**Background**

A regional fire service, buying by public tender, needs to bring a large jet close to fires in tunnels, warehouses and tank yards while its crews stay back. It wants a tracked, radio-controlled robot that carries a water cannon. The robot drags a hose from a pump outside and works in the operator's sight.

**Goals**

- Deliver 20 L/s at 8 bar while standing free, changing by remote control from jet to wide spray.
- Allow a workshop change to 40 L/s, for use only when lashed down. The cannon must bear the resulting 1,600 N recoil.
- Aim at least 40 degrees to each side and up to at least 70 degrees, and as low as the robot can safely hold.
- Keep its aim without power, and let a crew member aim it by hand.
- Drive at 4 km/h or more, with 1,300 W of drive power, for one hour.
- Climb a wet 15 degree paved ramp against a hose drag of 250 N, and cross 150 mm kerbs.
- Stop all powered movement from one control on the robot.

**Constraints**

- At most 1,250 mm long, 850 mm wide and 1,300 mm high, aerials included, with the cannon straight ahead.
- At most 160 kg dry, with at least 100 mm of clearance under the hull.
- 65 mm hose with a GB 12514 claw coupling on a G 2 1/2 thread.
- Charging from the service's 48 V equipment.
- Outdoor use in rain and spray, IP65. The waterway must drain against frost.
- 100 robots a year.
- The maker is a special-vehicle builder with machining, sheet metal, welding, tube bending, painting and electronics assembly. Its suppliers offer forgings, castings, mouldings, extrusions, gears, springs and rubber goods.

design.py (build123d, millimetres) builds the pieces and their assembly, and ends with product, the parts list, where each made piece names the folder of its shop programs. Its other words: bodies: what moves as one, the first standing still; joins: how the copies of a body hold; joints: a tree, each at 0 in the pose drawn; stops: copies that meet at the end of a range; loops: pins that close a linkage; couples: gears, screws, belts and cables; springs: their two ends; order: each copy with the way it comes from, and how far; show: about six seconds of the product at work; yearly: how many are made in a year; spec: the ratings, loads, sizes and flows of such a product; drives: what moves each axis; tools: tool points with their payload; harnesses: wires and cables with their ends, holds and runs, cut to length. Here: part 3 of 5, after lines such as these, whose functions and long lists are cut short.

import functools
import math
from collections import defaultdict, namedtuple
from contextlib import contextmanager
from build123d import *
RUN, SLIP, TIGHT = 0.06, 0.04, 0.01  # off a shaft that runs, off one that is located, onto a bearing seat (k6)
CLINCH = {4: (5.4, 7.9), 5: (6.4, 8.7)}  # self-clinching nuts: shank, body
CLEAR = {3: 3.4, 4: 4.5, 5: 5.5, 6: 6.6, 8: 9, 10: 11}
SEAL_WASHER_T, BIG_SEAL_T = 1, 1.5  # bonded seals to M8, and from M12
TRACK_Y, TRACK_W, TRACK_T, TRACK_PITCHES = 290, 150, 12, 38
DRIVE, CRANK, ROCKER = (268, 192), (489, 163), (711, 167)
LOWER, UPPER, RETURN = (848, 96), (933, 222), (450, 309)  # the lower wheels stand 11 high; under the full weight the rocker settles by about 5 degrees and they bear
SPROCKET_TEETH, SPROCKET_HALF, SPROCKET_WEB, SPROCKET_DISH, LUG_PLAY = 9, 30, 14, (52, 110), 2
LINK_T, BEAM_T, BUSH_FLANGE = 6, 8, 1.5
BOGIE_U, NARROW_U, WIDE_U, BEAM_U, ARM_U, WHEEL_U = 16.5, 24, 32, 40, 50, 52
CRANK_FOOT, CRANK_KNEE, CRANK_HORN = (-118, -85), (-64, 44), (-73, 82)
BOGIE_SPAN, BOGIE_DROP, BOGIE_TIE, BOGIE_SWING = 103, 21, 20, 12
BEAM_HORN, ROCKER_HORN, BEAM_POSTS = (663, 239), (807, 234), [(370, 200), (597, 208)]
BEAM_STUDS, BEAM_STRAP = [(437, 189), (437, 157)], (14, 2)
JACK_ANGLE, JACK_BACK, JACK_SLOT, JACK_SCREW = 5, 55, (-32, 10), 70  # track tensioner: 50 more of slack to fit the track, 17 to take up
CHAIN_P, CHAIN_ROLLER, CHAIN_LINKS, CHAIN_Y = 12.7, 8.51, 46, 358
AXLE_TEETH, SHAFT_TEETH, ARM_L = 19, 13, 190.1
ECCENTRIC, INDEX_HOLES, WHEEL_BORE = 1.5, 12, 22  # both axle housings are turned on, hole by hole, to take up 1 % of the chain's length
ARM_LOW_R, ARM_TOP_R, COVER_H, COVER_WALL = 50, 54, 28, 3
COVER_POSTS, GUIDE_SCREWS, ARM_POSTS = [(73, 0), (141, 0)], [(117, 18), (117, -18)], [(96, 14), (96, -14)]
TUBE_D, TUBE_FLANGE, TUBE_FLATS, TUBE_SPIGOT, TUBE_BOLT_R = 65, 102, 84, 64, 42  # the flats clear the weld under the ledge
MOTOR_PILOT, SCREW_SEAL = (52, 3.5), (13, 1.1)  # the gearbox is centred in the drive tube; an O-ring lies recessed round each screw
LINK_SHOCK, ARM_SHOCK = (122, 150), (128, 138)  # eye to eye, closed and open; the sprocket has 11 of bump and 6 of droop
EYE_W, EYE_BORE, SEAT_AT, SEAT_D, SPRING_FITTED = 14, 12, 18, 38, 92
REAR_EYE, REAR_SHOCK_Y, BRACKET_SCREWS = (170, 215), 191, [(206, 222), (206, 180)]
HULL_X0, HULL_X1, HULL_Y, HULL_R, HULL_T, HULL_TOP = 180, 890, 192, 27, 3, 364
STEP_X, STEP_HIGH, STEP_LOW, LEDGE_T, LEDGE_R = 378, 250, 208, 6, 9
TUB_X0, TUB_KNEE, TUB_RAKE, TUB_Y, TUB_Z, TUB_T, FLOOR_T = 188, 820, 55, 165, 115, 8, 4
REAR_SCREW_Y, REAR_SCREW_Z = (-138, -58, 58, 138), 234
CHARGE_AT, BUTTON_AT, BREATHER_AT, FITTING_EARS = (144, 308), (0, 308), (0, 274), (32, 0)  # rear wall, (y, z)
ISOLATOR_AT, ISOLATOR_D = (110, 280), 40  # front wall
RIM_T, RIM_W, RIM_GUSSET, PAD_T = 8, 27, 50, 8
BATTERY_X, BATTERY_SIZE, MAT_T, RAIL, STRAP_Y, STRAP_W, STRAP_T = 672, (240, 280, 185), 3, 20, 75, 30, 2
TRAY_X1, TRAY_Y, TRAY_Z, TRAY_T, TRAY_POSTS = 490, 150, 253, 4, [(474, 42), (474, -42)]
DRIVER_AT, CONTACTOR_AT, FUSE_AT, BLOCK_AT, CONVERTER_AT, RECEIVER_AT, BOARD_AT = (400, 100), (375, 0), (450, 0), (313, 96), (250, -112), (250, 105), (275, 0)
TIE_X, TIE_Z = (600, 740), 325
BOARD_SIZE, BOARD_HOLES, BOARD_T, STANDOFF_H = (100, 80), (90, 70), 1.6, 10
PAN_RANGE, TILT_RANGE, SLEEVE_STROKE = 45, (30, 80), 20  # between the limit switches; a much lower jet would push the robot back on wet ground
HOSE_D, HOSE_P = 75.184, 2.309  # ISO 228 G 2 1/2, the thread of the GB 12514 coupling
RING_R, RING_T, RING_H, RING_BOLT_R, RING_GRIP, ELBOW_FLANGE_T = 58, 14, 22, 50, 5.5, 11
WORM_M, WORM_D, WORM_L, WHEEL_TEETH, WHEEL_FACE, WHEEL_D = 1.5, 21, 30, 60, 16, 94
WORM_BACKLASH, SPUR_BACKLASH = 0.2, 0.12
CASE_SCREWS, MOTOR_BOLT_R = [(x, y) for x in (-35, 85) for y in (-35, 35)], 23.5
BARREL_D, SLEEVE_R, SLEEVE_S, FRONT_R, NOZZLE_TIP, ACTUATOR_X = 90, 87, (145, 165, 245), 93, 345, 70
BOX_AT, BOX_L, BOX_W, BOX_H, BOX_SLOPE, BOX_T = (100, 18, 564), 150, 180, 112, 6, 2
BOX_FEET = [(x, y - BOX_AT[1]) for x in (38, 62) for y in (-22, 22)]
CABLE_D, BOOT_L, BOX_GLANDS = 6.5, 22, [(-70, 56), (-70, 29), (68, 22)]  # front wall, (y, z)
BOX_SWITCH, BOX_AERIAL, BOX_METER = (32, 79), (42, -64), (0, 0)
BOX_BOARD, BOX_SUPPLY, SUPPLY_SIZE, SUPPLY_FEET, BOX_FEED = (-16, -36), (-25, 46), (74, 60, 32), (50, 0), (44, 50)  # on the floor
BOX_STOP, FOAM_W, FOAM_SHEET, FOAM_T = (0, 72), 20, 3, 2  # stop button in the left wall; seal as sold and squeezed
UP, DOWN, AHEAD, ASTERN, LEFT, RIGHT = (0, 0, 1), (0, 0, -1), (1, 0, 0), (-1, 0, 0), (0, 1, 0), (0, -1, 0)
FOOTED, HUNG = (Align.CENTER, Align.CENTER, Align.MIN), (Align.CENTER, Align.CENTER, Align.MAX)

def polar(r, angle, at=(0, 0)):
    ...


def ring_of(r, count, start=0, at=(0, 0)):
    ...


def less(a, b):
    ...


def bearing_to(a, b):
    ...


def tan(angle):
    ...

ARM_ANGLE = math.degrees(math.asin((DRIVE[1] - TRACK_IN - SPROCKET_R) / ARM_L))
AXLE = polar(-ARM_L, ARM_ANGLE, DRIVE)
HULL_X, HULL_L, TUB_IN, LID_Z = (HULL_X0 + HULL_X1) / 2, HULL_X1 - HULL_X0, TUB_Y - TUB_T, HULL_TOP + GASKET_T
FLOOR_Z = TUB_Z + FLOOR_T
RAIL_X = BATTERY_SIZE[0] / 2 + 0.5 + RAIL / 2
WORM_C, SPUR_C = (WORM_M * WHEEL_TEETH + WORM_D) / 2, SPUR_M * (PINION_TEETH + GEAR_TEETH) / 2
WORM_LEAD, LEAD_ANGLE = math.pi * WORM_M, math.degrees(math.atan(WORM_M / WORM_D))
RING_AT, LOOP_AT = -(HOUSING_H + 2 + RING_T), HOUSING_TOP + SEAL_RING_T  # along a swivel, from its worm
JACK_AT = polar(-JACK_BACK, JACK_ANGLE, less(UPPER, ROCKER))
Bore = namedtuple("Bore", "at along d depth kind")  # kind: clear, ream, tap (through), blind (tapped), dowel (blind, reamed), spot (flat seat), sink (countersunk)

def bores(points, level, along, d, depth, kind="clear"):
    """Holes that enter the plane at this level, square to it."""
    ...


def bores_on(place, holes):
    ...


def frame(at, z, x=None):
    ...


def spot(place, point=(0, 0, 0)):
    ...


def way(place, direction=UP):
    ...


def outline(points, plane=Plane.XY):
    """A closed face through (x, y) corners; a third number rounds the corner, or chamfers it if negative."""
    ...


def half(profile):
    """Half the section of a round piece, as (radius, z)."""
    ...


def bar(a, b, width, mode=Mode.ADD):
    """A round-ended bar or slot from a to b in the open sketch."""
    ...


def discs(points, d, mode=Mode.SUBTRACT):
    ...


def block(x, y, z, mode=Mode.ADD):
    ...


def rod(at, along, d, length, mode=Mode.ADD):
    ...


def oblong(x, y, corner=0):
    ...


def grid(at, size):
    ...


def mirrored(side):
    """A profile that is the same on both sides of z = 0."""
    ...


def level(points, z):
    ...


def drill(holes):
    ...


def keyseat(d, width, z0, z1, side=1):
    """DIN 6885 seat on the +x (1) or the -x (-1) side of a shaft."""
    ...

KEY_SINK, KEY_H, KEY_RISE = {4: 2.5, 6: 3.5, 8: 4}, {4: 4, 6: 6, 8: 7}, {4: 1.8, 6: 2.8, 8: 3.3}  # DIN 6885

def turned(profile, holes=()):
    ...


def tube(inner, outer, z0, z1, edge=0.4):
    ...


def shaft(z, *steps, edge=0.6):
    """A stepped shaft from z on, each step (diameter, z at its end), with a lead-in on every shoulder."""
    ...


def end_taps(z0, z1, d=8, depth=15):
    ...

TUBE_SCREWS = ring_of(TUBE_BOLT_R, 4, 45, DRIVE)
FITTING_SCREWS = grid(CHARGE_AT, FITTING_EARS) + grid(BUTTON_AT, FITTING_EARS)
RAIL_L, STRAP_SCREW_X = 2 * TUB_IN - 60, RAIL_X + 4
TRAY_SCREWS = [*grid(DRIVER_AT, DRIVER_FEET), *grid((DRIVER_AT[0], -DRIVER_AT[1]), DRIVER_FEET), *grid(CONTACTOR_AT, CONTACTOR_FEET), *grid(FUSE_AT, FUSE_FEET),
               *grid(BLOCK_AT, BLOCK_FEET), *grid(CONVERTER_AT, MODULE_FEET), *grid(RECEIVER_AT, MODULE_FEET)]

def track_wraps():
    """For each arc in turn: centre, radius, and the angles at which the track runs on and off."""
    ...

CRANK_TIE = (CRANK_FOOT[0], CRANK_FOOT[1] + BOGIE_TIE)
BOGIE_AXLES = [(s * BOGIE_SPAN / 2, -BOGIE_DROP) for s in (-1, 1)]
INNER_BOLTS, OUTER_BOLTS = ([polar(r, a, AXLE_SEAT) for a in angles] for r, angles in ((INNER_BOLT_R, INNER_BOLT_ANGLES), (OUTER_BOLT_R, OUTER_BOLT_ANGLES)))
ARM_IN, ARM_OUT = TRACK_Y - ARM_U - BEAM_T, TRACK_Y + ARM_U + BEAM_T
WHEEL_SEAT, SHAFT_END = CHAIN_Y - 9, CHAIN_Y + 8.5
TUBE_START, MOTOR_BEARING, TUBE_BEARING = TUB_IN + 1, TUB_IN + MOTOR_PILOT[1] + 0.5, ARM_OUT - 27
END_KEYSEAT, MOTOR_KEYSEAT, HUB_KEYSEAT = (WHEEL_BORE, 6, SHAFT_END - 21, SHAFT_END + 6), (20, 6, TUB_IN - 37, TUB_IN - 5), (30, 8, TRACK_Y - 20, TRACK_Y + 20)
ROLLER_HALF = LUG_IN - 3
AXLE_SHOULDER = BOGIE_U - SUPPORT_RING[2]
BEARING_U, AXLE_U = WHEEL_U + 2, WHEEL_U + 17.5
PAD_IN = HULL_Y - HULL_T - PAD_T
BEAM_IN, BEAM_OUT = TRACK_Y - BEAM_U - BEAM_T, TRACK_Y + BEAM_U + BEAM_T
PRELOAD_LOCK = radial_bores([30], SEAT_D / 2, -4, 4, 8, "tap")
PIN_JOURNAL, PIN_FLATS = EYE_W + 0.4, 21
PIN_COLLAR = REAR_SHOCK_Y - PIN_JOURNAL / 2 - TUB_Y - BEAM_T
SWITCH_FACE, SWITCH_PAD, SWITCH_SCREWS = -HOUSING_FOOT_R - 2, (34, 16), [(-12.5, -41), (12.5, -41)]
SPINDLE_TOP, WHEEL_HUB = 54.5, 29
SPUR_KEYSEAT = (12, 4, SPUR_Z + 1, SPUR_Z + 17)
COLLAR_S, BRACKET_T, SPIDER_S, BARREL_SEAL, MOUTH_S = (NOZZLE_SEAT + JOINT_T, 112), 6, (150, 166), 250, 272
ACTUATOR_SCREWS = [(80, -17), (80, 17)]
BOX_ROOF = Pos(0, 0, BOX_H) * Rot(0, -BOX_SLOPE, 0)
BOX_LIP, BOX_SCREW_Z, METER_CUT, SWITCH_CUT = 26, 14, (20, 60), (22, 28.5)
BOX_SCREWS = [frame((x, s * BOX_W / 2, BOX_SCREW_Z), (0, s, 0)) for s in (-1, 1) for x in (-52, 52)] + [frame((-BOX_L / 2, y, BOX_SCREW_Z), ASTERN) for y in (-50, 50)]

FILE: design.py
# Base and cheeks are welded into a tray. Its rim carries one unbroken foam strip, and the screws draw the cover against the nuts that stand in it
RIM_REAR, RIM_FRONT, RIM_Y = BOX_T + FOAM_T - BOX_L / 2, BOX_L / 2 - BOX_T - FOAM_W, BOX_W / 2 - BOX_T - FOAM_T
BOX_BASE_HOLES = bores([spot(p)[1:] for p in BOX_SCREWS[4:]], RIM_REAR, AHEAD, CLINCH[4][0], BOX_T)
CHEEK_HOLES = bores([spot(p)[::2] for p in BOX_SCREWS[:2]], BOX_T / 2, DOWN, CLINCH[4][0], BOX_T)


def channel(a, b, high_a, high_b, t):
    """Section of a sheet that is bent up at a and at b."""
    return [(a, high_a), (a, 0, 2 * t), (b, 0, 2 * t), (b, high_b), (b - t, high_b), (b - t, t, t), (a + t, t, t), (a + t, high_a)]


def under_roof(x, below=BOX_T):
    return BOX_H + x * tan(BOX_SLOPE) - below / math.cos(math.radians(BOX_SLOPE))


def base_line(inset):
    """From the rear lip along floor and front wall to the top flange."""
    x, r, below = BOX_L / 2 - inset, 2 * BOX_T - inset, BOX_T + FOAM_T + inset
    lean = inset * math.sin(math.radians(BOX_SLOPE))
    return [(RIM_REAR + inset, BOX_LIP), (RIM_REAR + inset, inset, r), (x, inset, r), (x, under_roof(x, below), r), (RIM_FRONT + lean, under_roof(RIM_FRONT + lean, below))]


def make_box_base():
    with BuildPart() as base:
        extrude(outline(base_line(0) + base_line(BOX_T)[::-1], Plane.XZ), amount=RIM_Y - BOX_T, both=True)
        for points, d in ((BOX_FEET, CLEAR[5]), (grid(BOX_BOARD, BOARD_HOLES), 4.2), (grid(BOX_SUPPLY, SUPPLY_FEET), CLEAR[4]), ([BOX_FEED], 16.3), ([BOX_BOARD], 12)):  # the last is the breather
            drill(bores(points, 0, UP, d, BOX_T))
        drill(BOX_BASE_HOLES + bores(BOX_GLANDS, BOX_L / 2, ASTERN, 16.3, BOX_T))  # M16 x 1.5 glands
    return base.part


def make_box_cheek():
    with BuildPart() as cheek:
        extrude(outline([*base_line(0), (RIM_FRONT, BOX_LIP, 4)]), amount=BOX_T / 2, both=True)
        drill(CHEEK_HOLES)
    return cheek.part


def make_box_rear():
    y, top = BOX_W / 2 - BOX_T, under_roof(-BOX_L / 2)
    with BuildPart() as rear:
        with BuildSketch():
            add(outline([(-y, 0), (y, 0), (y, top, BOX_T), (-y, top, BOX_T)]))
            discs([spot(p)[1:] for p in BOX_SCREWS[4:]], CLEAR[4])
        extrude(amount=BOX_T)
    return rear.part


def make_box_seal():
    t, y, front, low, top = FOAM_SHEET, RIM_Y + FOAM_SHEET, RIM_FRONT + FOAM_W, BOX_SCREW_Z - FOAM_W / 2, -BOX_T - FOAM_T
    arch = [(RIM_Y, top, 0), (RIM_Y, -2 * BOX_H, 0), (y, -2 * BOX_H, 0), (y, top + t, t)]
    with BuildPart() as seal:
        extrude(BOX_ROOF * outline(arch + [(-v, z, r) for v, z, r in arch[::-1]], Plane.YZ), amount=BOX_L, both=True)
        block((RIM_FRONT, front), (-BOX_W, BOX_W), (low, 2 * BOX_H), Mode.INTERSECT)
        extrude(level(mirrored([(RIM_REAR, RIM_Y), (front, RIM_Y), (front, y), (RIM_REAR - t, y, t)]), low), amount=FOAM_W)
        drill([Bore(spot(p), way(p, DOWN), 8, BOX_T + FOAM_T, "clear") for p in BOX_SCREWS])
    return seal.part


def make_box_cover():
    t, x, y = BOX_T, BOX_L / 2, BOX_W / 2
    with BuildPart() as cover:
        extrude(BOX_ROOF * outline([(v, -z, *r) for v, z, *r in channel(-y, y, 2 * BOX_H, 2 * BOX_H, t)], Plane.YZ), amount=BOX_L, both=True)
        block((-x, x), (-BOX_W, BOX_W), (0, 2 * BOX_H), Mode.INTERSECT)
        with Locations(BOX_ROOF * Pos(*BOX_METER)):
            Box(*METER_CUT, 3 * t, mode=Mode.SUBTRACT)
        with Locations((BOX_SWITCH[0], -y, BOX_SWITCH[1])):
            Box(SWITCH_CUT[0], 3 * t, SWITCH_CUT[1], mode=Mode.SUBTRACT)
        drill(bores_on(BOX_ROOF, bores([BOX_AERIAL], 1, DOWN, 8.3, 2 * t)) + [Bore(spot(p), way(p, DOWN), CLEAR[4], t, "clear") for p in BOX_SCREWS[:4]])
        drill(bores([BOX_STOP], y, RIGHT, 22.3, t))  # IEC 60947-5-1 panel hole
    return cover.part


# ---------------------------------------------------------------- bought parts
HEADS = {"ISO7380": {3: (5.7, 1.65, 2), 4: (7.6, 2.2, 2.5), 5: (9.5, 2.75, 3), 6: (10.5, 3.3, 4), 8: (14, 4.4, 5)},  # diameter, height, key
         "ISO4762": {4: (7, 4, 3), 5: (8.5, 5, 4), 6: (10, 6, 5), 8: (13, 8, 6), 10: (16, 10, 8)}}
SCREW_FLANGE = (13.6, 1.2)  # ISO 7380-2 M6
SCREW_KINDS = {"Button screw": "ISO7380", "Flanged screw": "ISO7380-2", "Cap screw": "ISO4762", "Limit bolt": "ISO4762", "Set screw": "ISO4026", "Jack screw": "ISO4017", "Stud": "ROD"}


def hexagon(across_flats, z0, z1, mode=Mode.ADD):
    extrude(level(ring_of(across_flats / math.sqrt(3), 6), z0), amount=z1 - z0, mode=mode)


def make_screw(standard, d, length):
    with BuildPart() as screw:
        Cylinder(d / 2, length, align=HUNG)
        if standard in HEADS:
            across_head, high, key = HEADS[standard][d]
            crown = [(across_head / 2, 0.3 * high), (0.36 * across_head, 0.78 * high, high), (0.22 * across_head, high)] if standard == "ISO7380" else [(across_head / 2, high, -0.08 * d)]
            revolve(half([(0, 0), (across_head / 2, 0), *crown, (0, high)]), Axis.Z)
            hexagon(key, 0.35 * high, high, Mode.SUBTRACT)
        elif standard == "ISO4017":
            hexagon(13, 0, 5.3)
        elif standard == "ISO4026":
            hexagon(d / 2, -0.4 * d, 0, Mode.SUBTRACT)
    return screw.part


def make_flanged_screw():
    with BuildPart() as screw:
        add(make_screw("ISO7380", 6, 16))
        revolve(half(tube(6, SCREW_FLANGE[0], 0, SCREW_FLANGE[1], 0)), Axis.Z)
    return screw.part


def make_lock_nut():
    with BuildPart() as nut:
        hexagon(13, 0, 6.8)
        Cylinder(6, 9.2, align=FOOTED)
        Cylinder(4, 9.2, align=FOOTED, mode=Mode.SUBTRACT)
    return nut.part


def make_clinch_nut(d):
    shank, body = CLINCH[d]
    return turned([(d / 2, -0.9), (shank / 2, -0.9), (shank / 2, 0), (body / 2, 0), (body / 2, 2), (d / 2, 2)])


def make_dome_nut():
    with BuildPart() as nut:
        hexagon(13, 0, 6.4)
        revolve(half([(0, 0), (6.15, 0), (6.15, 16, 6), (0, 16)]), Axis.Z)
        Cylinder(4, 9.6, align=FOOTED, mode=Mode.SUBTRACT)
    return nut.part


BEARINGS = {"6001": (12, 28, 8), "6004": (20, 42, 12), "6005": (25, 47, 12), "6201": (12, 32, 10), "6205": (25, 52, 15), "3004": (20, 42, 16), "61815": (75, 95, 10)}


def make_bearing_ring(number, outer):
    bore, outside, width = BEARINGS[number]
    race = bore + 0.32 * (outside - bore)
    return turned(tube(race + 0.1, outside, 0, width, 0) if outer else tube(bore, race, 0, width, 0))


def make_flanged_bush(bore, outside, length, flange_d):
    """ISO 3547 sizes, sold oversize for an H7 hole; its flange lies captive against the next plate."""
    wall, r = (outside - bore) / 2, outside / 2 + 0.03
    return turned([(bore / 2, wall - length), (r, wall - length, -0.3), (r, 0), (flange_d / 2, 0), (flange_d / 2, wall), (bore / 2, wall, -0.3)])


def make_circlip(inner, outer, t):
    with BuildPart() as clip:
        revolve(half(tube(inner, outer, 0, t, 0)), Axis.Z)
        block((-outer, 0), (-3, 3), (0, t), Mode.SUBTRACT)
    return clip.part


def make_o_ring(bore, cord):
    with BuildPart() as seal:
        Torus((bore + cord) / 2, cord / 2)
    return seal.part


def make_key(width, length, square_ends=False):
    with BuildPart() as key:
        with BuildSketch(Plane.YZ):
            if square_ends:
                add(outline(oblong((-width / 2, width / 2), (0, length))))
            else:
                bar((0, width / 2), (0, length - width / 2), width)
        extrude(amount=KEY_H[width])
    return key.part


def chain_radius(teeth):
    return CHAIN_P / 2 / math.sin(math.pi / teeth)


CHAIN_LEAN = math.degrees(math.asin((chain_radius(AXLE_TEETH) - chain_radius(SHAFT_TEETH)) / ARM_L))
CHAIN_RUN = ARM_L * math.cos(math.radians(CHAIN_LEAN)) / CHAIN_P  # a straight run, in pitches
AXLE_TURN = track_wraps()[0][2]
SHAFT_TURN = ARM_ANGLE + 90 - CHAIN_LEAN + CHAIN_RUN % 1 * 360 / SHAFT_TEETH


def make_chain():
    big, small, wrap = chain_radius(AXLE_TEETH), chain_radius(SHAFT_TEETH), SHAFT_TEETH * (0.5 - CHAIN_LEAN / 180)

    def pin(k):
        if k < CHAIN_RUN:
            return polar(k * CHAIN_P, -CHAIN_LEAN, polar(big, 90 - CHAIN_LEAN))
        if k < CHAIN_RUN + wrap:
            return polar(small, 90 - CHAIN_LEAN - (k - CHAIN_RUN) * 360 / SHAFT_TEETH, (ARM_L, 0))
        if k < 2 * CHAIN_RUN + wrap:
            return polar((CHAIN_RUN + wrap - k) * CHAIN_P, CHAIN_LEAN, polar(small, CHAIN_LEAN - 90, (ARM_L, 0)))
        return polar(big, CHAIN_LEAN - 90 - (k - 2 * CHAIN_RUN - wrap) * 360 / AXLE_TEETH)

    pins = [pin(k) for k in range(CHAIN_LINKS)]
    links = list(zip(pins, pins[1:] + pins[:1]))
    with BuildPart() as chain:
        for first, z in ((0, 4.76), (1, 6.55)):
            with BuildSketch(Plane.XY.offset(z), Plane.XY.offset(-z)):
                for a, b in links[first::2]:
                    bar(a, b, 11.8)
            extrude(amount=0.8, both=True)
        for d, width in ((CHAIN_ROLLER, 8.2), (4.45, 17)):
            with BuildSketch():
                discs(pins, d, Mode.ADD)
            extrude(amount=width / 2, both=True)
    return chain.part


def make_chain_wheel(teeth, phase):
    r, seat = chain_radius(teeth), 0.505 * CHAIN_ROLLER + 0.04
    with BuildPart() as wheel:
        with BuildSketch():
            Circle(r + 2.5)
            with PolarLocations(r, teeth, phase):
                Circle(seat, mode=Mode.SUBTRACT)
                add(outline([polar(seat - 0.01, 125), polar(7, 35, polar(seat, 125)), polar(7, -35, polar(seat, -125)), polar(seat - 0.01, -125)]), mode=Mode.SUBTRACT)
        extrude(amount=3.6, both=True)
        Cylinder(19, 2 * (CHAIN_Y - WHEEL_SEAT))
        Cylinder(WHEEL_BORE / 2, 20, mode=Mode.SUBTRACT)
        Box(WHEEL_BORE + 2 * KEY_RISE[6], 6, 20, mode=Mode.SUBTRACT)
    return wheel.part


def make_worm_wheel():
    """Throated: rim and tooth spaces follow the worm round. A tooth stands on +x."""
    r, gap, side = WORM_M * WHEEL_TEETH / 2, WORM_LEAD / 4 + WORM_BACKLASH / 2, WHEEL_FACE / 2
    flank = [(r - 1.25 * WORM_M, gap - 1.25 * WORM_M * tan(17)), (r, gap), (r + 2 * WORM_M, gap + 2 * WORM_M * tan(25))]
    hob = Axis((WORM_C + WORM_M, 0, 0), LEFT)
    space = Rot(-LEAD_ANGLE, 0, 0) * Solid.revolve(outline(mirrored(flank)).rotate(hob, -75), 150, hob)
    with BuildPart() as wheel:
        revolve(half([(37.5, -side, -0.5), (WHEEL_D / 2, -side, -2), (WHEEL_D / 2, side, -2), (42, side), (42, WHEEL_HUB, -2), (37.5, WHEEL_HUB)]), Axis.Z)
        Torus(WORM_C, WORM_D / 2 - WORM_M, mode=Mode.SUBTRACT)
        with PolarLocations(0, WHEEL_TEETH, 180 / WHEEL_TEETH):
            add(space, mode=Mode.SUBTRACT)
        block((0, 37.5 + KEY_RISE[4]), (-2, 2), (-side, WHEEL_HUB), Mode.SUBTRACT)
    return wheel.part


TRACK_MOTOR_L = 235


def make_track_motor():
    """Bevel gearbox on z = 0, with motor and brake along +x."""
    with BuildPart() as motor:
        extrude(outline(oblong((-45, 45), (-45, 45), 6)), amount=-92)
        rod((45, 0, -53), AHEAD, 76, 30)
        extrude(outline(oblong((-40, 40), (-93, -13), -10), Plane.YZ.offset(75)), amount=120)
        rod((195, 0, -53), AHEAD, 76, TRACK_MOTOR_L - 195)
        revolve(half(shaft(-1, (MOTOR_PILOT[0] - RUN, MOTOR_PILOT[1]), edge=0.4)), Axis.Z)
        rod((0, 0, -50), UP, 35.2, 50 + MOTOR_PILOT[1], Mode.SUBTRACT)
        drill(bores(ring_of(TUBE_BOLT_R, 4, 45), 0, DOWN, 8, 15, "blind"))
    return motor.part


def make_track_motor_output():
    with BuildPart() as hub:
        revolve(half(tube(20, 35, -49.9, -0.5)), Axis.Z)
        block((0, 10 + KEY_RISE[6]), (-3, 3), (-50, 0), Mode.SUBTRACT)
    return hub.part


AIM_MOTOR_L = 160

def make_aiming_motor():
    with BuildPart() as motor:
        extrude(outline(oblong((-30, 30), (-30, 30), 5)), amount=-62)
        revolve(half([(0, -62), (29, -62), (29, -86), (28, -86), (28, 14 - AIM_MOTOR_L), (29, 14 - AIM_MOTOR_L), (29, 5 - AIM_MOTOR_L, 3), (20, 5 - AIM_MOTOR_L), (19, -AIM_MOTOR_L, 1), (0, -AIM_MOTOR_L)]), Axis.Z)
        Cylinder(13.98, 3, align=FOOTED)
        rod((0, 0, -12), UP, 12.1, 15, Mode.SUBTRACT)
        drill(bores(ring_of(MOTOR_BOLT_R, 4, 45), 0, DOWN, 5, 10, "blind"))
    return motor.part


def make_aiming_motor_shaft():
    with BuildPart() as spindle:
        rod((0, 0, -11.9), UP, 11.98, 39.4)
        keyseat(*SPUR_KEYSEAT)
    return spindle.part


def make_sleeve_actuator():
    """The rod leaves along +z at the origin; the motor lies beside it."""
    with BuildPart() as actuator:
        extrude(outline(oblong((-9, 47), (-25, 25), 6)), amount=-68)
        extrude(outline(oblong((20, 47), (-16, 16), 8)), amount=50)
        extrude(level(oblong((20, 53), (-20, 20), 4), 42), amount=8)
        rod((0, 0, 0), DOWN, 12.1, 46, Mode.SUBTRACT)
        drill(bores([less(p, (ACTUATOR_X, 0)) for p in ACTUATOR_SCREWS], 0, DOWN, 5, 12, "blind"))
    return actuator.part


ACTUATOR_OUT = SLEEVE_S[0] - COLLAR_S[1]


def make_sleeve_actuator_rod():
    return turned(shaft(SLEEVE_STROKE - 46, (12, ACTUATOR_OUT)), end_taps(None, ACTUATOR_OUT, 5, 11))


def shock_eye():
    Sphere(10.5)
    Box(22, EYE_W, 22, mode=Mode.INTERSECT)


def make_damper_body(closed, opened):
    with BuildPart() as body:
        shock_eye()
        revolve(half([(0, 7), (6, 7), (6, 14), (12, 14, -1), (12, 44), (11, 44), (11, 88, -1), (4.03, 88), (4.03, 84), (9, 84), (9, 76 - opened + closed), (0, 76 - opened + closed)]), Axis.Z)
        rod((0, -EYE_W, 0), LEFT, EYE_BORE, 2 * EYE_W, Mode.SUBTRACT)
    return body.part


def make_damper_rod(opened):
    with BuildPart() as piston:
        shock_eye()
        revolve(half(shaft(76 - opened, (17.94, 84 - opened), (8, -SEAT_AT - 3), (25, -SEAT_AT), (SEAT_D, 4 - SEAT_AT), (12, -7), edge=0.4)), Axis.Z)
        rod((0, -EYE_W, 0), LEFT, EYE_BORE, 2 * EYE_W, Mode.SUBTRACT)
    return piston.part


def make_hose_coupling():
    """GB 12514 claw coupling KY65."""
    with BuildPart() as coupling:
        revolve(half([(HOSE_D / 2, 0), (42, 0, -1), (42, 32, 3), (55, 34, 2), (55, 50, 2), (45, 50), (45, 44), (38, 44), (38, 50), (29, 50), (29, 20), (HOSE_D / 2, 20)]), Axis.Z)
        with PolarLocations(42, 6, 30), Locations((0, 0, 22)):
            Box(6, 5, 22)
        for start in (20, 200):
            revolve(Rot(0, 0, start) * half([(39, 44), (44, 44), (44, 60), (49, 60), (49, 66), (39, 66)]), Axis.Z, 36)
    return coupling.part


def make_pressure_gauge():
    with BuildPart() as gauge:
        revolve(half([(0, -12), (7, -12), (7, 16), (31, 16, 3), (31, 36), (33.5, 36), (33.5, 44, 2), (29, 44), (29, 42.5), (0, 42.5)]), Axis.Z)
        hexagon(17, 0, 10)
        with BuildSketch(Plane.XY.offset(42.5)):
            with PolarLocations(24, 17, -135, 270, endpoint=True):
                Rectangle(5, 0.8)
            bar((0, 0), polar(19, 135), 1.6)
        extrude(amount=-0.4, mode=Mode.SUBTRACT)
    return gauge.part


def make_drain_valve():
    with BuildPart() as valve:
        revolve(half([(0, -12), (7, -12, -1), (7, 12, -1), (0, 12)]), Axis.Z)
        hexagon(17, 0, 8)
        drill(bores([(0, 0)], -12, UP, 9, 14) + bores([(0, 0)], 12, DOWN, 6, 7))
    return valve.part


def make_grease_nipple():
    """DIN 71412 A."""
    with BuildPart() as nipple:
        revolve(half([(0, -5.5), (3, -5.5, -0.6), (3, 3), (2.45, 4.4), (2.45, 5.8), (3.25, 6.8), (3.25, 7.9), (1.6, 10.5), (0, 10.5)]), Axis.Z)
        hexagon(7, 0, 3)
        drill(bores([(0, 0)], -5.5, UP, 2.5, 8.5))
    return nipple.part


def panel_unit(thread_d, outside, inside):
    """A fitting through a wall whose outer face is z = 0; outside and inside are (radius, z) from the wall on."""
    return turned([*inside[::-1], (thread_d / 2, inside[0][1]), (thread_d / 2, 0), *outside])


def make_nut(d, across_flats, high=4):
    with BuildPart() as nut:
        hexagon(across_flats, 0, high)
        Cylinder(d / 2, high, align=FOOTED, mode=Mode.SUBTRACT)
    return nut.part


FITTING_T, FITTING_H = 2.5, 6


def make_rear_fitting():
    """Its nut holds it; two screws in its flange keep it from turning with the cap."""
    ears = [p[::-1] for p in grid((0, 0), FITTING_EARS)]
    with BuildPart() as fitting:
        add(panel_unit(22, [(15, 0), (15, FITTING_T), (11, FITTING_T), (11, FITTING_H), (0, FITTING_H)], [(9, -12), (9, -24), (0, -24)]))
        extrude(outline([(15, 0), (0, 25, 4), (-15, 0), (0, -25, 4)]), amount=FITTING_T)
        drill(bores(ears, 0, UP, CLEAR[3], FITTING_T))
    return fitting.part


def make_fitting_cap():
    return turned([(0, FITTING_H), (13, FITTING_H), (13, 19, 3), (0, 19)])


def make_stop_button():
    return panel_unit(22, [(15, 0), (15, 8), (10, 8), (10, 16), (20, 16), (20, 28, 7), (0, 28)], [(10, -12), (10, -32), (0, -32)])


def make_isolator():
    with BuildPart() as switch:
        add(panel_unit(ISOLATOR_D, [(26, 0), (26, 10, 3), (0, 10)], [(19, -12), (19, -30), (0, -30)]))
        block((-22, 22), (-4, 4), (10, 24))
        for y in (-11, 11):
            rod((0, y, -30), DOWN, 6, 12)
    return switch.part


def make_cable_gland(boot):
    nose = [(9.5, 22), (5.5, 22 + boot)] if boot else [(9.5, 22, 3)]
    return panel_unit(16, [(11, 0), (11, 5), (9.5, 5), *nose, (CABLE_D / 2, 22 + boot)], [(CABLE_D / 2, -9)])


def make_stub_aerial_base():
    return panel_unit(8, [(6.5, 0), (6.5, 2), (4.5, 2), (4.5, 10), (0, 10)], [(3, -8), (3, -12), (0, -12)])


def make_stub_aerial():
    return turned([(0, 10), (5.5, 10), (5, 28), (3.5, 40), (3.5, 78), (5, 79), (5, 90, 3), (0, 90)])


def make_limit_switch():
    with BuildPart() as switch:
        extrude(outline(oblong((-17, 17), (-22, 8), 2)), amount=32)
        for y in (-11, 11):  # sensing faces, level with the limit bolts
            rod((y, RING_AT + RING_T / 2 - SWITCH_SCREWS[0][1], 0), DOWN, 9, 4)
        drill(bores([(y, 0) for y, z in SWITCH_SCREWS], 0, UP, CLEAR[4], 32))
    return switch.part


def make_aerial_base(d, high):
    return turned([(0, -14), (6, -14), (6, 0), (d / 2, 0, -1), (d / 2, high, -1.5), (0, high)])


def make_whip(length, foot, tip):
    return turned([(0, 0), (foot / 2, 0), (foot / 2 - 1, 22), (tip / 2 + 0.5, 40), (tip / 2, length, -0.5), (0, length)])


BEZEL_W, PANEL_FOAM, PANEL_SEAL_T = 3, 1.5, 1  # meter and switch stand on closed-cell gaskets: as sold, and squeezed
METER_DEEP, METER_SCREWS, CLAMP_T = 14, grid((0, 0), (0, 36)), 1.5
METER_HOLES = bores(METER_SCREWS, -METER_DEEP, UP, 3, 6, "blind")


def bezelled(cut, bezel, deep):
    """A unit in a cut-out of the box, with its bezel's underside on z = 0."""
    Box(cut[0] + 2 * BEZEL_W, cut[1] + 2 * BEZEL_W, bezel, align=FOOTED)
    Box(cut[0] - 0.3, cut[1] - 0.3, deep, align=HUNG)


def make_rocker_switch():
    y, behind = SWITCH_CUT[1] / 2, -BOX_T - PANEL_SEAL_T
    with BuildPart() as switch:
        bezelled(SWITCH_CUT, 2, 20 + PANEL_SEAL_T)
        for s in (-1, 1):  # barbs
            extrude(outline([(s * (y - 1), behind), (s * (y + 0.6), behind), (s * (y - 1), behind - 8)], Plane.YZ), amount=4, both=True)
    return switch.part


def make_voltmeter():
    with BuildPart() as meter:
        bezelled(METER_CUT, 2, METER_DEEP)
        chamfer(meter.edges().group_by(Axis.Z)[-1], 1)
        drill(METER_HOLES)
    return meter.part


def make_meter_clamp():  # its legs bear under the roof, and its back meets the meter when the gasket is squeezed by a third
    y, high = METER_CUT[1] / 2 + 2 * CLAMP_T, METER_DEEP + CLAMP_T - PANEL_SEAL_T - BOX_T
    with BuildPart() as clamp:
        extrude(outline(channel(-y, y, high, high, CLAMP_T), Plane.YZ), amount=4.5, both=True)
        drill(bores(METER_SCREWS, 0, UP, CLEAR[3], CLAMP_T))
    return clamp.part


def make_panel_gasket(cut):
    with BuildPart() as gasket:
        with BuildSketch(Plane.XY.offset(PANEL_SEAL_T / 2)):
            Rectangle(cut[0] + 2 * BEZEL_W, cut[1] + 2 * BEZEL_W)
            Rectangle(cut[0] - 0.3, cut[1] - 0.3, mode=Mode.SUBTRACT)
        extrude(amount=PANEL_FOAM / 2, both=True)
    return gasket.part


def make_rocker():
    with BuildPart() as rocker:
        extrude(outline([(-10, 0), (10, 0), (10, 5), (0, 2.5), (-10, 1.5)], Plane.YZ), amount=8, both=True)
    return rocker.part


def make_slab(*size):
    with BuildPart() as slab:
        Box(*size, align=FOOTED)
    return slab.part


def make_tie_mount():
    with BuildPart() as mount:
        Box(28, 28, 2, align=FOOTED)
        Box(14, 8, 6, align=FOOTED)
        block((-3, 3), (-5, 5), (2, 4.2), Mode.SUBTRACT)
    return mount.part


BATTERY_POLES = [(-96, 32), (-96, -32)]


def make_battery():
    with BuildPart() as battery:
        extrude(outline(oblong(*[(-v / 2, v / 2) for v in BATTERY_SIZE[:2]], 8)), amount=BATTERY_SIZE[2])
        chamfer(battery.edges().group_by(Axis.Z)[-1], 3)
        for at in BATTERY_POLES:
            rod((*at, BATTERY_SIZE[2]), UP, 18, 6)
            rod((*at, BATTERY_SIZE[2]), UP, 6, 18)
    return battery.part


SUPPLY_HOLES = bores(grid((0, 0), SUPPLY_FEET), 0, UP, 4, 8, "blind")


def make_monitor_converter():
    with BuildPart() as converter:
        extrude(outline(oblong(*[(-v / 2, v / 2) for v in SUPPLY_SIZE[:2]], 5)), amount=SUPPLY_SIZE[2])
        drill(SUPPLY_HOLES)
    return converter.part


UNIT_FOOT = 3
DRIVER_SIZE, CONTACTOR_SIZE, FUSE_SIZE, BLOCK_SIZE, MODULE_SIZE = (130, 74, 42), (44, 46, 48), (54, 20, 20), (34, 84, 24), (60, 56, 24)
DRIVER_STUDS, CONTACTOR_STUDS, FUSE_STUDS, BLOCK_STUDS = [(-45, 0), (25, 0)], [(-12, 0), (12, 0)], [(-15, 0), (15, 0)], [(0, -34), (0, 34)]


def make_unit(size, feet, studs=()):
    """An electrical unit on a flat foot, with M5 terminal studs on top."""
    with BuildPart() as unit:
        Box(max(size[0], feet[0] + 10), max(size[1], feet[1] + 10), UNIT_FOOT, align=FOOTED)
        extrude(outline(oblong(*[(-v / 2, v / 2) for v in size[:2]], 4)), amount=size[2])
        for at in studs:
            rod((*at, size[2]), UP, 5, 10)
        drill(bores(grid((0, 0), feet), 0, UP, CLEAR[4], UNIT_FOOT))
    return unit.part


# ---------------------------------------------------------------- where each copy goes, in the order of assembly
PLACES, BODIES = defaultdict(list), defaultdict(list, hull=[])
ORDER, JOINS, JOINTS, LOOPS, STOPS, COUPLES, SPRINGS, DRIVES = [], [], [], [], [], [], [], []
BENCHES, LOCKED = [ORDER], ", thread lock"


def name_copy(piece, place, body):
    PLACES[piece].append(place)
    BODIES[body].append(copy := f"{piece}-{len(PLACES[piece])}")
    return copy


def step(copies, source=None, travel=0, **how):
    BENCHES[-1].append({"put": copies, **({"from": source, "travel": travel} if source else {}), **how})


def put(piece, place, body, source=None, travel=0, **joins):
    """One copy, the way it comes from, and its joins: press="Hub-1"."""
    copy = name_copy(piece, place, body)
    step([copy], source, travel)
    JOINS.extend([copy, other, kind] for kind, others in joins.items() for other in ([others] if isinstance(others, str) else others))
    return copy


def screw_size(piece):
    kind, _, size = piece.removesuffix(LOCKED).rpartition(" M")
    return (SCREW_KINDS[kind], *map(int, size.split("x"))) if kind in SCREW_KINDS else None


def put_all(piece, places, body, travel=None, lock=True, onward=(), **joins):
    """Like parts that come in along their own +z, after the onward moves if there are any. Screws with no lock nut get medium-strength thread lock, which also seals them."""
    copies = [name_copy(piece + LOCKED * bool(lock and screw_size(piece)), place, body) for place in places]
    source, travel = way(places[0]), travel or screw_size(piece)[2] + 10
    if onward:
        step(copies, path=[tuple(travel * v for v in source), *onward])
    else:
        step(copies, source, travel)
    JOINS.extend([copy, other, kind] for kind, other in joins.items() for copy in copies)
    return copies


def put_sealed(piece, d, places, travel, onward=()):
    """Fasteners that pass into the hull or the control box, each on a bonded seal."""
    put_all(f"Bonded seal M{d}", places, "hull", travel, onward=onward)
    put_all(piece, [place * Pos(0, 0, SEAL_WASHER_T) for place in places], "hull", travel, onward=onward)


def put_unit(parts, source=None, travel=0):
    step(copies := [name_copy(*part) for part in parts], source, travel)
    return copies


def put_bearing(number, place, inner_body, outer_body, source, travel, housing=None, journal=None):
    inner, outer = put_unit([(f"Bearing {number} inner ring", place, inner_body), (f"Bearing {number} outer ring", place, outer_body)], source, travel)
    JOINS.extend([ring, seat, "press"] for ring, seat in ((outer, housing), (inner, journal)) if seat)
    return inner


@contextmanager
def bench(name, source=None, travel=0):
    """What is put within is built aside, and then goes in as one."""
    BENCHES.append([])
    yield
    steps = BENCHES.pop()
    BENCHES[-1].append({"group": name, "steps": steps})
    step(["@" + name], source, travel)


def hinge(body, on, at, axis, travel=None, **more):
    JOINTS.append({"name": body, "type": "hinge", "on": on, "moves": body, "at": at, "axis": axis, **({"range": travel} if travel else {}), **more})


def on(place, points, z=0, flip=False):
    return [place * Pos(*p, z) * Rot(180 * flip, 0, 0) for p in points]


def upright(at, y, turn=0):
    """For plates: x along the robot, turned by turn, and y up."""
    c, s = polar(1, turn)
    return frame((at[0], y, at[1]), RIGHT, (c, 0, s))


def across(at, y, facing, turn=0):
    """For round pieces: z across the robot, to the left (1) or to the right (-1)."""
    return upright(at, y, turn) * Rot(180 * (facing > 0), 0, 0)


def hull_shell():
    floor = put("Tub floor", Location(), "hull")
    for s in (-1, 1):
        put("Battery rail", Pos(BATTERY_X + s * RAIL_X, 0, FLOOR_Z) * Rot(0, 0, 90 - 90 * s), "hull", UP, 120, weld=floor)
    for at in TRAY_POSTS:
        put("Tray post", Pos(*at, FLOOR_Z), "hull", UP, 120, weld=floor)
    sides = [put("Tub side", upright((0, 0), s * (TUB_Y - TUB_T / 2)), "hull", (0, s, 0), 40, weld=floor) for s in (-1, 1)]  # TIG fillets throughout
    rear = put("Tub rear", frame((TUB_X0, 0, 0), ASTERN, RIGHT), "hull", ASTERN, 40, weld=[floor, *sides])
    ledge = put("Tub ledge", Location(), "hull", UP, 100, weld=[floor, *sides])  # the bow's square end makes the vee for its seam
    strip = put("Ledge bar", Pos(0, 0, STEP_HIGH - LEDGE_T), "hull", UP, 30, weld=[rear, ledge])
    wall = put("Hull wall", Location(), "hull", UP, 100, weld=ledge)  # every seam runs right round, and the hull is leak-tested before it is coated
    panel = put("Hull rear", Location(), "hull", ASTERN, 40, weld=[wall, strip, ledge])
    for s in (-1, 1):
        put("Roller pad", upright(RETURN, s * (PAD_IN + PAD_T / 2)), "hull", UP, 170, weld=[wall, ledge])
    put("Hull rim", Pos(0, 0, HULL_TOP - RIM_T), "hull", UP, 30, weld=[wall, panel])


def swing_to(pivot, eye, anchor, length):
    """The angle through which a link turns until its shock is this long."""
    a, b = math.dist(pivot, eye), math.dist(pivot, anchor)
    now = (bearing_to(pivot, eye) - bearing_to(pivot, anchor) + 180) % 360 - 180
    return round(math.copysign(math.degrees(math.acos((a * a + b * b - length ** 2) / (2 * a * b))), now) - now, 2)


def sprung_hinge(body, y, pivot, eye, anchor, damper, lengths=LINK_SHOCK, **more):
    ends = sorted(swing_to(pivot, eye, anchor, length) for length in lengths)
    hinge(body, "hull", (pivot[0], y, pivot[1]), RIGHT, ends, **more)
    STOPS.extend({"joint": body, "at": end, "between": damper} for end in ends)


def shock(name, s, y, pivot, a, link_a, b, link_b, spacers, source, unit="Damper", lengths=LINK_SHOCK):
    """A coil shock with its body's eye at a and its rod's eye at b; spacers: inboard and outboard, for each eye."""
    length, body, piston = math.dist(a, b), name + " body", name + " rod"
    c, sine = polar(1, bearing_to(a, b))
    place = frame((a[0], y, a[1]), (c, 0, sine), (sine, 0, -c))
    seat = place * Pos(0, 0, length - SEAT_AT - SPRING_FITTED)
    with bench(name, source, 90):
        damper = put_unit([(unit + " body", place, body), (unit + " rod", place * Pos(0, 0, length), piston)])
        spring = put(name.split()[1].title() + " spring", seat, body, way(place, DOWN), 150)
        put("Preload nut", seat, body, way(place, DOWN), 60)
        put_all("Set screw M4x5", [seat * frame(h.at, h.along) * Pos(0, 0, SEAT_D / 2 - 12 - 5) * Rot(180, 0, 0) for h in PRELOAD_LOCK], body)
        for at, link, pair in ((a, link_a, spacers[0]), (b, link_b, spacers[1])):
            for facing, kind in zip((-s, s), pair):
                put(kind + " eye spacer", across(at, y, facing), link, (0, facing, 0), 30)
    at_eye = lambda eyes: math.degrees(math.acos((math.dist(a, pivot) ** 2 + eyes ** 2 - math.dist(b, pivot) ** 2) / (2 * math.dist(a, pivot) * eyes)))
    sense = math.copysign(1, math.sin(math.radians(bearing_to(a, b) - bearing_to(a, pivot))))
    hinge(body, link_a, spot(place), RIGHT, sorted(round(sense * (at_eye(eyes) - at_eye(length)), 2) for eyes in lengths))
    JOINTS.append({"name": piston, "type": "slide", "on": body, "moves": piston, "at": spot(place, (0, 0, 86)), "axis": way(place), "range": [round(eyes - length, 2) for eyes in lengths]})
    LOOPS.append({"between": [piston, link_b], "at": (b[0], y, b[1]), "axis": RIGHT})
    SPRINGS.append({"copy": spring, "from": [body, spot(seat)], "to": [piston, spot(seat, (0, 0, SPRING_FITTED))]})
    return damper


def running_gear(s, hand):
    """One side, stacked from the hull outward; s is -1 on the right and 1 on the left."""
    out, inward, mid = (0, s, 0), (0, -s, 0), s * TRACK_Y
    drive, arm, axle, rocker, rear_crank, front_crank = (f"{hand} {n}" for n in ("drive", "rear arm", "sprocket", "rocker", "rear crank", "front crank"))
    outer = lambda at, y, turn=0: across(at, s * y, s, turn)
    inner = lambda at, y, turn=0: across(at, s * y, -s, turn)
    layer = lambda at, u, f: across(at, mid + f * u, f)  # u from the track's middle, toward f
    centre = lambda at: (at[0], mid, at[1])
    on_arm = lambda p: spot(upright(AXLE, 0, ARM_ANGLE), (*p, 0))[::2]
    wheels = []

    def end_screws(points, u, body, sides=(-1, 1), screw="Button screw M8x16"):
        for f in sides:
            put_all(screw, [layer(at, u, f) for at in points], body)

    spigot_screws = functools.partial(end_screws, screw="Flanged screw M6x16")

    def cap(place, body, piece="Shaft cap"):
        put(piece, place, body, way(place), 20)
        put_all("Button screw M8x16", [place * Pos(0, 0, 4)], body, 45)

    def link_plate(piece, bush, at, u, f, body, flip=False, source=None):
        with bench(f"{body} plate {f:+d}", source, 90):
            plate = put(piece, upright(at, mid + f * (u + LINK_T / 2)) * Rot(0, 180 * flip, 0), body)
            put(bush, layer(at, u + LINK_T, f), body, (0, f, 0), 20, press=plate)
        return plate

    def narrow_wheel(piece, at, f, carrier, name, source, travel, turn=0):
        body, place = f"{hand} {name} {'outer' if f == s else 'inner'}", layer(at, WHEEL_U, f) * Rot(0, 0, turn)
        with bench(body, source, travel):
            wheel = put(piece, place, body)
            put_bearing("3004", place * Pos(0, 0, 2), carrier, body, way(place), 30, wheel)
            put("Circlip 42", place * Pos(0, 0, 18.05), body, way(place), 15, snap=wheel)
        hinge(body, carrier, spot(place, (0, 0, 10)), RIGHT)
        wheels.append((body, wheel))

    def hub_cap(place, body, screw="Cap"):
        put("Hub cap", place, body, way(place), 15)
        put_all(f"{screw} screw M8x16", [place * Pos(0, 0, 3)], body)

    def front_wheels(f):
        for at, piece, turn in ((LOWER, "Lower wheel", 2), (UPPER, "Upper wheel", 10)):
            put("Wheel spacer", across(at, mid, f), rocker, (0, f, 0), 50)
            narrow_wheel(piece, at, f, rocker, piece.lower(), (0, f, 0), 40, turn)
            hub_cap(layer(at, BEARING_U + 16, f), rocker)

    def crank(body, u, post_name, flip):
        place = lambda p: (CRANK[0] + p[0] * (-1 if flip else 1), CRANK[1] + p[1])
        foot, tie, bogie = place(CRANK_FOOT), place(CRANK_TIE), body.replace("crank", "bogie")
        axles = [(foot[0] + x, foot[1] + z) for x, z in BOGIE_AXLES]
        link_plate("Crank plate", "Pivot bush", CRANK, u, -1, body, flip)
        put(post_name, across(foot, mid, 1), body, LEFT, 30)
        tie_post = put(post_name, across(tie, mid, 1), body, LEFT, 90)
        spigot_screws([foot, tie], u + LINK_T, body, [-1])
        if u == WIDE_U:
            put("Bogie spacer", across(foot, mid, -1), body, LEFT, 80)
        with bench(bogie, LEFT, 90):
            plate = link_plate("Bogie plate", "Bogie bush", foot, BOGIE_U, -1, bogie)
            for at, which in zip(axles, ("rear", "front")):
                roller = f"{bogie} {which} roller"
                with bench(roller, LEFT, 50):
                    tyre = put("Road roller", across(at, mid, 1), roller)
                    first = put_bearing("6001", layer(at, ROLLER_HALF - 8, -1), bogie, roller, RIGHT, 20, tyre)
                    pin = put("Roller axle", across(at, mid, 1), bogie, LEFT, 45, press=first)
                    put_bearing("6001", layer(at, ROLLER_HALF - 8, 1), bogie, roller, LEFT, 20, tyre, pin)
                    for f in (-1, 1):
                        put("Support ring", layer(at, AXLE_SHOULDER, f), bogie, (0, f, 0), 15)
                hinge(roller, bogie, centre(at), RIGHT)
                wheels.append((roller, tyre))
            link_plate("Bogie plate", "Bogie bush", foot, BOGIE_U, 1, bogie, source=LEFT)
            spigot_screws(axles, BOGIE_U + LINK_T, bogie)
        if u == WIDE_U:
            put("Bogie spacer", across(foot, mid, 1), body, LEFT, 20)
        link_plate("Crank plate", "Pivot bush", CRANK, u, 1, body, flip, source=LEFT)
        spigot_screws([foot, tie], u + LINK_T, body, [1])
        hinge(bogie, body, centre(foot), RIGHT, [-BOGIE_SWING, BOGIE_SWING], holds_by="load")
        STOPS.extend({"joint": bogie, "at": f * BOGIE_SWING, "between": [plate, tie_post]} for f in (-1, 1))
        return place(CRANK_HORN)

    def eye_bolt(at, u, length, body):
        put_all(f"{'Cap' if length > 100 else 'Button'} screw M8x{length}", [layer(at, u, s)], body, lock=False)
        put("Lock nut M8", layer(at, u, -s), body, inward, 25)

    # what the hull carries
    for at in (CRANK, ROCKER):
        put("Pivot shaft", outer(at, 0), "hull", out, 200, glue=f"Tub side-{1 + (s > 0)}")  # the glue is a compound that seals the spigot; the screw holds it
        cap(inner(at, TUB_IN), "hull")
    with bench(f"{hand} shock bracket", out, 200):
        put("Shock bracket", upright(REAR_EYE, s * (TUB_Y + BEAM_T / 2)), "hull")
        put("Shock pin", outer(REAR_EYE, TUB_Y + BEAM_T), "hull", out, 25)
        put("Pin nut", inner(REAR_EYE, TUB_Y), "hull", inward, 25)  # both pins get thread lock
    put_all("Button screw M8x16", [outer(at, TUB_Y + BEAM_T) for at in BRACKET_SCREWS], "hull")
    damper = shock(f"{hand} rear shock", s, s * REAR_SHOCK_Y, DRIVE, REAR_EYE, "hull", AXLE, arm, ((), ()), out, "Rear damper", ARM_SHOCK)
    hub_cap(outer(REAR_EYE, REAR_SHOCK_Y + PIN_JOURNAL / 2), "hull", "Button")
    sprung_hinge(arm, mid, DRIVE, AXLE, REAR_EYE, damper, ARM_SHOCK)
    way_in = [(0, -s * 7, 0), (0, 0, 60), (45, 0, 0), (0, 0, 200)]
    step(motor := [name_copy("Track motor", outer(DRIVE, TUB_IN), "hull"), name_copy("Track motor output", outer(DRIVE, TUB_IN, SHAFT_TURN), drive)], path=way_in)
    with bench(f"{hand} drive tube", out, 260):
        housing = put("Drive tube", outer(DRIVE, 0), "hull")
        first = put_bearing("6205", outer(DRIVE, MOTOR_BEARING), drive, "hull", inward, 30, housing)
        spindle = put("Drive shaft", outer(DRIVE, 0, SHAFT_TURN), drive, out, 250, press=first)
        put_bearing("6205", outer(DRIVE, TUBE_BEARING), drive, "hull", out, 60, housing, spindle)
        put("Shaft seal", outer(DRIVE, TUBE_BEARING + 16.5), "hull", out, 40, press=housing)
        put("Tube O-ring", outer(DRIVE, TUBE_START + 3.35), "hull", inward, 60)
        put_all("Screw O-ring", [inner(at, TUB_Y + SCREW_SEAL[1] / 2) for at in TUBE_SCREWS], "hull", 60)
        put("Key 6x32", outer(DRIVE, MOTOR_KEYSEAT[2], SHAFT_TURN) * Pos(10 - KEY_SINK[6], 0), drive, way(outer(DRIVE, 0, SHAFT_TURN), AHEAD), 60)
    put_sealed("Cap screw M8x30", 8, [outer(at, TUB_Y + 10) for at in TUBE_SCREWS], 40)  # tube, tub side and gearbox are clamped metal to metal
    hinge(drive, "hull", centre(DRIVE), RIGHT)
    DRIVES.append({"joint": drive, "by": motor, "rated": 28, "peak": 70, "speed": 1200, "brake": True})

    # inner halves of rear arm and beam
    arm_posts = [on_arm(p) for p in ARM_POSTS]
    with bench(f"{hand} inner arm", out, 180):
        housing = put("Inner axle housing", outer(AXLE, ARM_IN, ARM_ANGLE), arm)
        # The bearing is pressed onto the bare axle by its inner ring. A sleeve over the axle then presses its outer ring into the housing, which lies on the anvil.
        with bench(f"{hand} rear axle", out, 30):
            spindle = put("Rear axle", outer(AXLE, 0, AXLE_TURN), axle)
            put_bearing("6004", outer(AXLE, ARM_IN - 6), axle, arm, inward, 30, housing, spindle)
        with bench(f"{hand} inner arm plate", out, 150):
            plate = put("Inner arm plate", upright(AXLE, s * (ARM_IN + BEAM_T / 2), ARM_ANGLE), arm)
            put("Arm bush", outer(DRIVE, ARM_IN + BEAM_T), arm, out, 20, press=plate)
        put_all("Button screw M5x25", [inner(on_arm(p), ARM_IN - 15) for p in INNER_BOLTS], arm)
        put("Shock pin", inner(AXLE, REAR_SHOCK_Y + PIN_JOURNAL / 2 + PIN_COLLAR), arm, inward, 25)
        put_all("Arm post", [outer(at, TRACK_Y) for at in arm_posts], arm, 20)
        end_screws(arm_posts, ARM_U + BEAM_T, arm, [-s])
    hub_cap(inner(AXLE, REAR_SHOCK_Y - PIN_JOURNAL / 2), arm, "Button")
    with bench(f"{hand} inner beam", out, 140):
        put("Beam", upright(CRANK, s * (BEAM_IN + BEAM_T / 2)), "hull")
        put_all("Beam post", [outer(at, TRACK_Y) for at in BEAM_POSTS], "hull", 20)
        end_screws(BEAM_POSTS, BEAM_U + BEAM_T, "hull", [-s])

    # two bell cranks, the narrow one within the wide one
    with bench(f"{hand} cranks", out, 140):
        rear_horn = crank(rear_crank, WIDE_U, "Wide post", False)
        with bench(front_crank, AHEAD, 80):
            front_horn = crank(front_crank, NARROW_U, "Narrow post", True)
        put("Pivot sleeve", outer(CRANK, TRACK_Y), "hull", out, 100)

    # front rocker with its inner wheels
    jack = (ROCKER[0] + JACK_AT[0], ROCKER[1] + JACK_AT[1])
    with bench(rocker, out, 180):
        link_plate("Rocker plate", "Pivot bush", ROCKER, WIDE_U, -1, rocker)
        put("Jack post", upright(jack, mid, JACK_ANGLE), rocker, LEFT, 20)
        put_all("Wheel axle", [across(at, mid, 1) for at in (LOWER, UPPER)], rocker, 120)
        link_plate("Rocker plate", "Pivot bush", ROCKER, WIDE_U, 1, rocker, source=LEFT)
        end_screws([jack], WIDE_U + LINK_T, rocker)
        back = upright(jack, mid, JACK_ANGLE) * frame((0, 0, 0), ASTERN)
        put("Jack nut", back * Pos(0, 0, 9), rocker, way(back), 60)
        put_all(f"Jack screw M8x{JACK_SCREW}", [back * Pos(0, 0, 13 + JACK_SCREW - JACK_BACK)], rocker, lock=False)
        front_wheels(-s)
        put("Pivot sleeve", outer(ROCKER, TRACK_Y), "hull", out, 130)

    # sprocket
    hub = outer(AXLE, TRACK_Y, AXLE_TURN)
    put("Key 8x40", outer(AXLE, HUB_KEYSEAT[2], AXLE_TURN) * Pos(15 - KEY_SINK[8], 0), axle, way(hub, AHEAD), 20)
    sprocket = put("Track sprocket", hub, axle, out, 130)
    put("Circlip 30", hub * Pos(0, 0, SPROCKET_HALF + 0.05), axle, out, 60, snap=spindle)
    hinge(axle, arm, centre(AXLE), RIGHT)

    # outer halves of beam and rear arm
    put("Beam", upright(CRANK, s * (BEAM_OUT - BEAM_T / 2)), "hull", out, 50)
    end_screws(BEAM_POSTS, BEAM_U + BEAM_T, "hull", [s])
    put("Beam strap", upright(CRANK, s * (BEAM_OUT + BEAM_STRAP[1] / 2)), "hull", out, 30)
    put_all("Button screw M5x10", [outer(at, BEAM_OUT + BEAM_STRAP[1]) for at in BEAM_STUDS], "hull")
    cap(outer(CRANK, BEAM_OUT), "hull")
    cap(outer(ROCKER, BEAM_OUT), "hull", "Rocker cap")
    with bench(f"{hand} outer arm", out, 50):  # a draw bolt in the axle's end thread pulls its bearing on by the inner ring, so no force passes through the balls
        plate = put("Outer arm plate", upright(AXLE, s * (ARM_OUT - BEAM_T / 2), ARM_ANGLE), arm)
        put("Arm bush", inner(DRIVE, ARM_OUT - BEAM_T), arm, inward, 20, press=plate)
        housing = put("Outer axle housing", outer(AXLE, ARM_OUT - BEAM_T, ARM_ANGLE), arm, inward, 20)
        put_all("Button screw M5x16", [outer(on_arm(p), ARM_OUT) for p in OUTER_BOLTS], arm)
        put_bearing("6005", outer(AXLE, ARM_OUT - 15), axle, arm, inward, 30, housing, spindle)
    end_screws(arm_posts, ARM_U + BEAM_T, arm, [s])

    # chain and its cover
    chain_wheels = []
    for at, turn, body, teeth in ((AXLE, AXLE_TURN, axle, AXLE_TEETH), (DRIVE, SHAFT_TURN, drive, SHAFT_TEETH)):
        put_all("Key 6x18", [outer(at, SHAFT_END - 18, turn + side) * Pos(WHEEL_BORE / 2 - KEY_SINK[6], 0) for side in (0, 180)], body, 30)
        chain_wheels.append(put(f"Chain wheel {teeth}", upright(at, s * CHAIN_Y, turn), body, out, 35))
        cap(outer(at, 2 * CHAIN_Y - WHEEL_SEAT), body)
    step([chain := name_copy("Chain", upright(AXLE, s * CHAIN_Y, ARM_ANGLE), arm)], in_place="wound")
    COUPLES.append({"follows": axle, "drive": drive, "between": chain_wheels, "belt": chain})
    put("Chain guide", outer(AXLE, ARM_OUT, ARM_ANGLE), arm, out, 40)
    put(f"{hand.title()} chain cover", outer(AXLE, ARM_OUT, ARM_ANGLE), arm, out, 40)
    put_all("Button screw M5x35", [outer(on_arm(p), ARM_OUT + COVER_H) for p in COVER_POSTS + GUIDE_SCREWS], arm)

    # the cranks share the middle shock, so the range of each holds while the other stands still
    damper = shock(f"{hand} middle shock", s, mid, CRANK, front_horn, front_crank, rear_horn, rear_crank, (("Narrow", "Narrow"), ("Wide", "Wide")), UP)
    eye_bolt(front_horn, NARROW_U + LINK_T, 70, front_crank)
    eye_bolt(rear_horn, WIDE_U + LINK_T, 90, rear_crank)
    sprung_hinge(rear_crank, mid, CRANK, rear_horn, front_horn, damper, after={front_crank: 0})
    sprung_hinge(front_crank, mid, CRANK, front_horn, rear_horn, damper, after={rear_crank: 0})
    damper = shock(f"{hand} front shock", s, mid, ROCKER, BEAM_HORN, "hull", ROCKER_HORN, rocker, (("Beam", "Beam"), ("Wide", "Wide")), UP)
    eye_bolt(BEAM_HORN, BEAM_U + BEAM_T, 110, "hull")
    eye_bolt(ROCKER_HORN, WIDE_U + LINK_T, 90, rocker)
    sprung_hinge(rocker, mid, ROCKER, ROCKER_HORN, BEAM_HORN, damper)

    # return rollers and track
    put("Return axle", outer(RETURN, 0), "hull", out, 220, glue=f"Roller pad-{1 + (s > 0)}")  # sealed and held like the pivot shafts
    cap(inner(RETURN, PAD_IN), "hull")
    narrow_wheel("Return roller", RETURN, -s, "hull", "return roller", out, 180)
    put("Return spacer", outer(RETURN, TRACK_Y), "hull", out, 160)
    step([track := name_copy("Track", upright((0, 0), mid), "hull")], in_place="wound")
    narrow_wheel("Return roller", RETURN, s, "hull", "return roller", out, 50)
    hub_cap(layer(RETURN, BEARING_U + 16, s), "hull")
    front_wheels(s)
    COUPLES.extend({"follows": body, "drive": axle, "between": [wheel, sprocket], "belt": track} for body, wheel in wheels)


TRAY = Pos(0, 0, TRAY_Z)
CHASSIS_BOARD = Pos(*BOARD_AT, TRAY_Z - TRAY_T + STANDOFF_H)
REAR_WALL, FRONT_WALL = (lambda at: frame((HULL_X0, *at), ASTERN, UP)), (lambda at: frame((HULL_X1, *at), AHEAD, UP))


def panel_fitting(parts, place, d, wall, travel, onward=()):
    put_unit([(part, place, "hull") for part in parts], way(place), travel)
    put_all(f"Panel nut M{d}", on(place, [(0, 0)], -wall, True), "hull", travel, onward=onward)

def hull_electrics():
    for piece, place in (("Charge socket", REAR_WALL(CHARGE_AT)), ("Power button", REAR_WALL(BUTTON_AT))):
        panel_fitting([piece, piece + " cap"], place, 22, HULL_T, 85)
    put_all("Button screw M3x6", [REAR_WALL(at) * Pos(0, 0, FITTING_T) for at in FITTING_SCREWS], "hull", 30)
    panel_fitting(["Isolator"], FRONT_WALL(ISOLATOR_AT), ISOLATOR_D, HULL_T, 85)
    put("Breather patch", REAR_WALL(BREATHER_AT), "hull", ASTERN, 30, glue="Hull rear-1")  # patches, tie mounts, mat and foam strip stick by their own backing
    put_all("Tie mount", [frame((x, HULL_Y - HULL_T, TIE_Z), RIGHT) for x in TIE_X], "hull", 50, glue="Hull wall-1")
    put("Battery mat", Pos(BATTERY_X, 0, FLOOR_Z), "hull", UP, 280, glue="Tub floor-1")
    put("Battery", Pos(BATTERY_X, 0, FLOOR_Z + MAT_T), "hull", UP, 280)
    straps = [Pos(BATTERY_X, s * STRAP_Y, FLOOR_Z + RAIL) for s in (-1, 1)]
    put_all("Battery strap", straps, "hull", 260)
    put_all("Button screw M5x12", [strap * Pos(s * STRAP_SCREW_X, 0, STRAP_T) for strap in straps for s in (-1, 1)], "hull")
    BENCHES.append([])
    tray = put("Electronics tray", Location(), "hull")
    for at in grid(BOARD_AT, BOARD_HOLES):
        put("Standoff", Pos(*at, TRAY_Z - TRAY_T), "hull", DOWN, 50, press=tray)
    put_all("Clinch nut M5", [frame((TUB_X0 + TUB_T + TRAY_T, y, REAR_SCREW_Z), AHEAD) for y in REAR_SCREW_Y], "hull", 15, press=tray)
    for piece, at in (("Motor driver", (DRIVER_AT[0], -DRIVER_AT[1])), ("Motor driver", DRIVER_AT), ("Contactor", CONTACTOR_AT), ("Fuse holder", FUSE_AT),
                      ("Fuse block", BLOCK_AT), ("Converter", CONVERTER_AT), ("Radio receiver", RECEIVER_AT)):
        put(piece, TRAY * Pos(*at), "hull", UP, 70)
    put_all("Button screw M4x8", on(TRAY, TRAY_SCREWS, UNIT_FOOT), "hull")
    put("Chassis board", CHASSIS_BOARD, "hull", UP, 70)
    put_all("Button screw M3x6", on(CHASSIS_BOARD, grid((0, 0), BOARD_HOLES), BOARD_T), "hull")
    ORDER.append({"group": "tray", "steps": BENCHES.pop()})
    step(["@tray"], path=[(0, 0, 20), (50, 0, 0), (0, 0, 180)])
    put_all("Button screw M8x16", on(TRAY, TRAY_POSTS), "hull")
    put_sealed("Button screw M5x16", 5, [frame((TUB_X0, y, REAR_SCREW_Z), ASTERN) for y in REAR_SCREW_Y], 26)


def aerial(kind, seat, base_h):
    put("Bonded seal M12", seat, "hull", UP, 30)
    put_unit([(f"{kind} aerial base", seat * Pos(0, 0, BIG_SEAL_T), "hull"), (f"{kind} aerial", seat * Pos(0, 0, BIG_SEAL_T + base_h), "hull")], UP, 30)
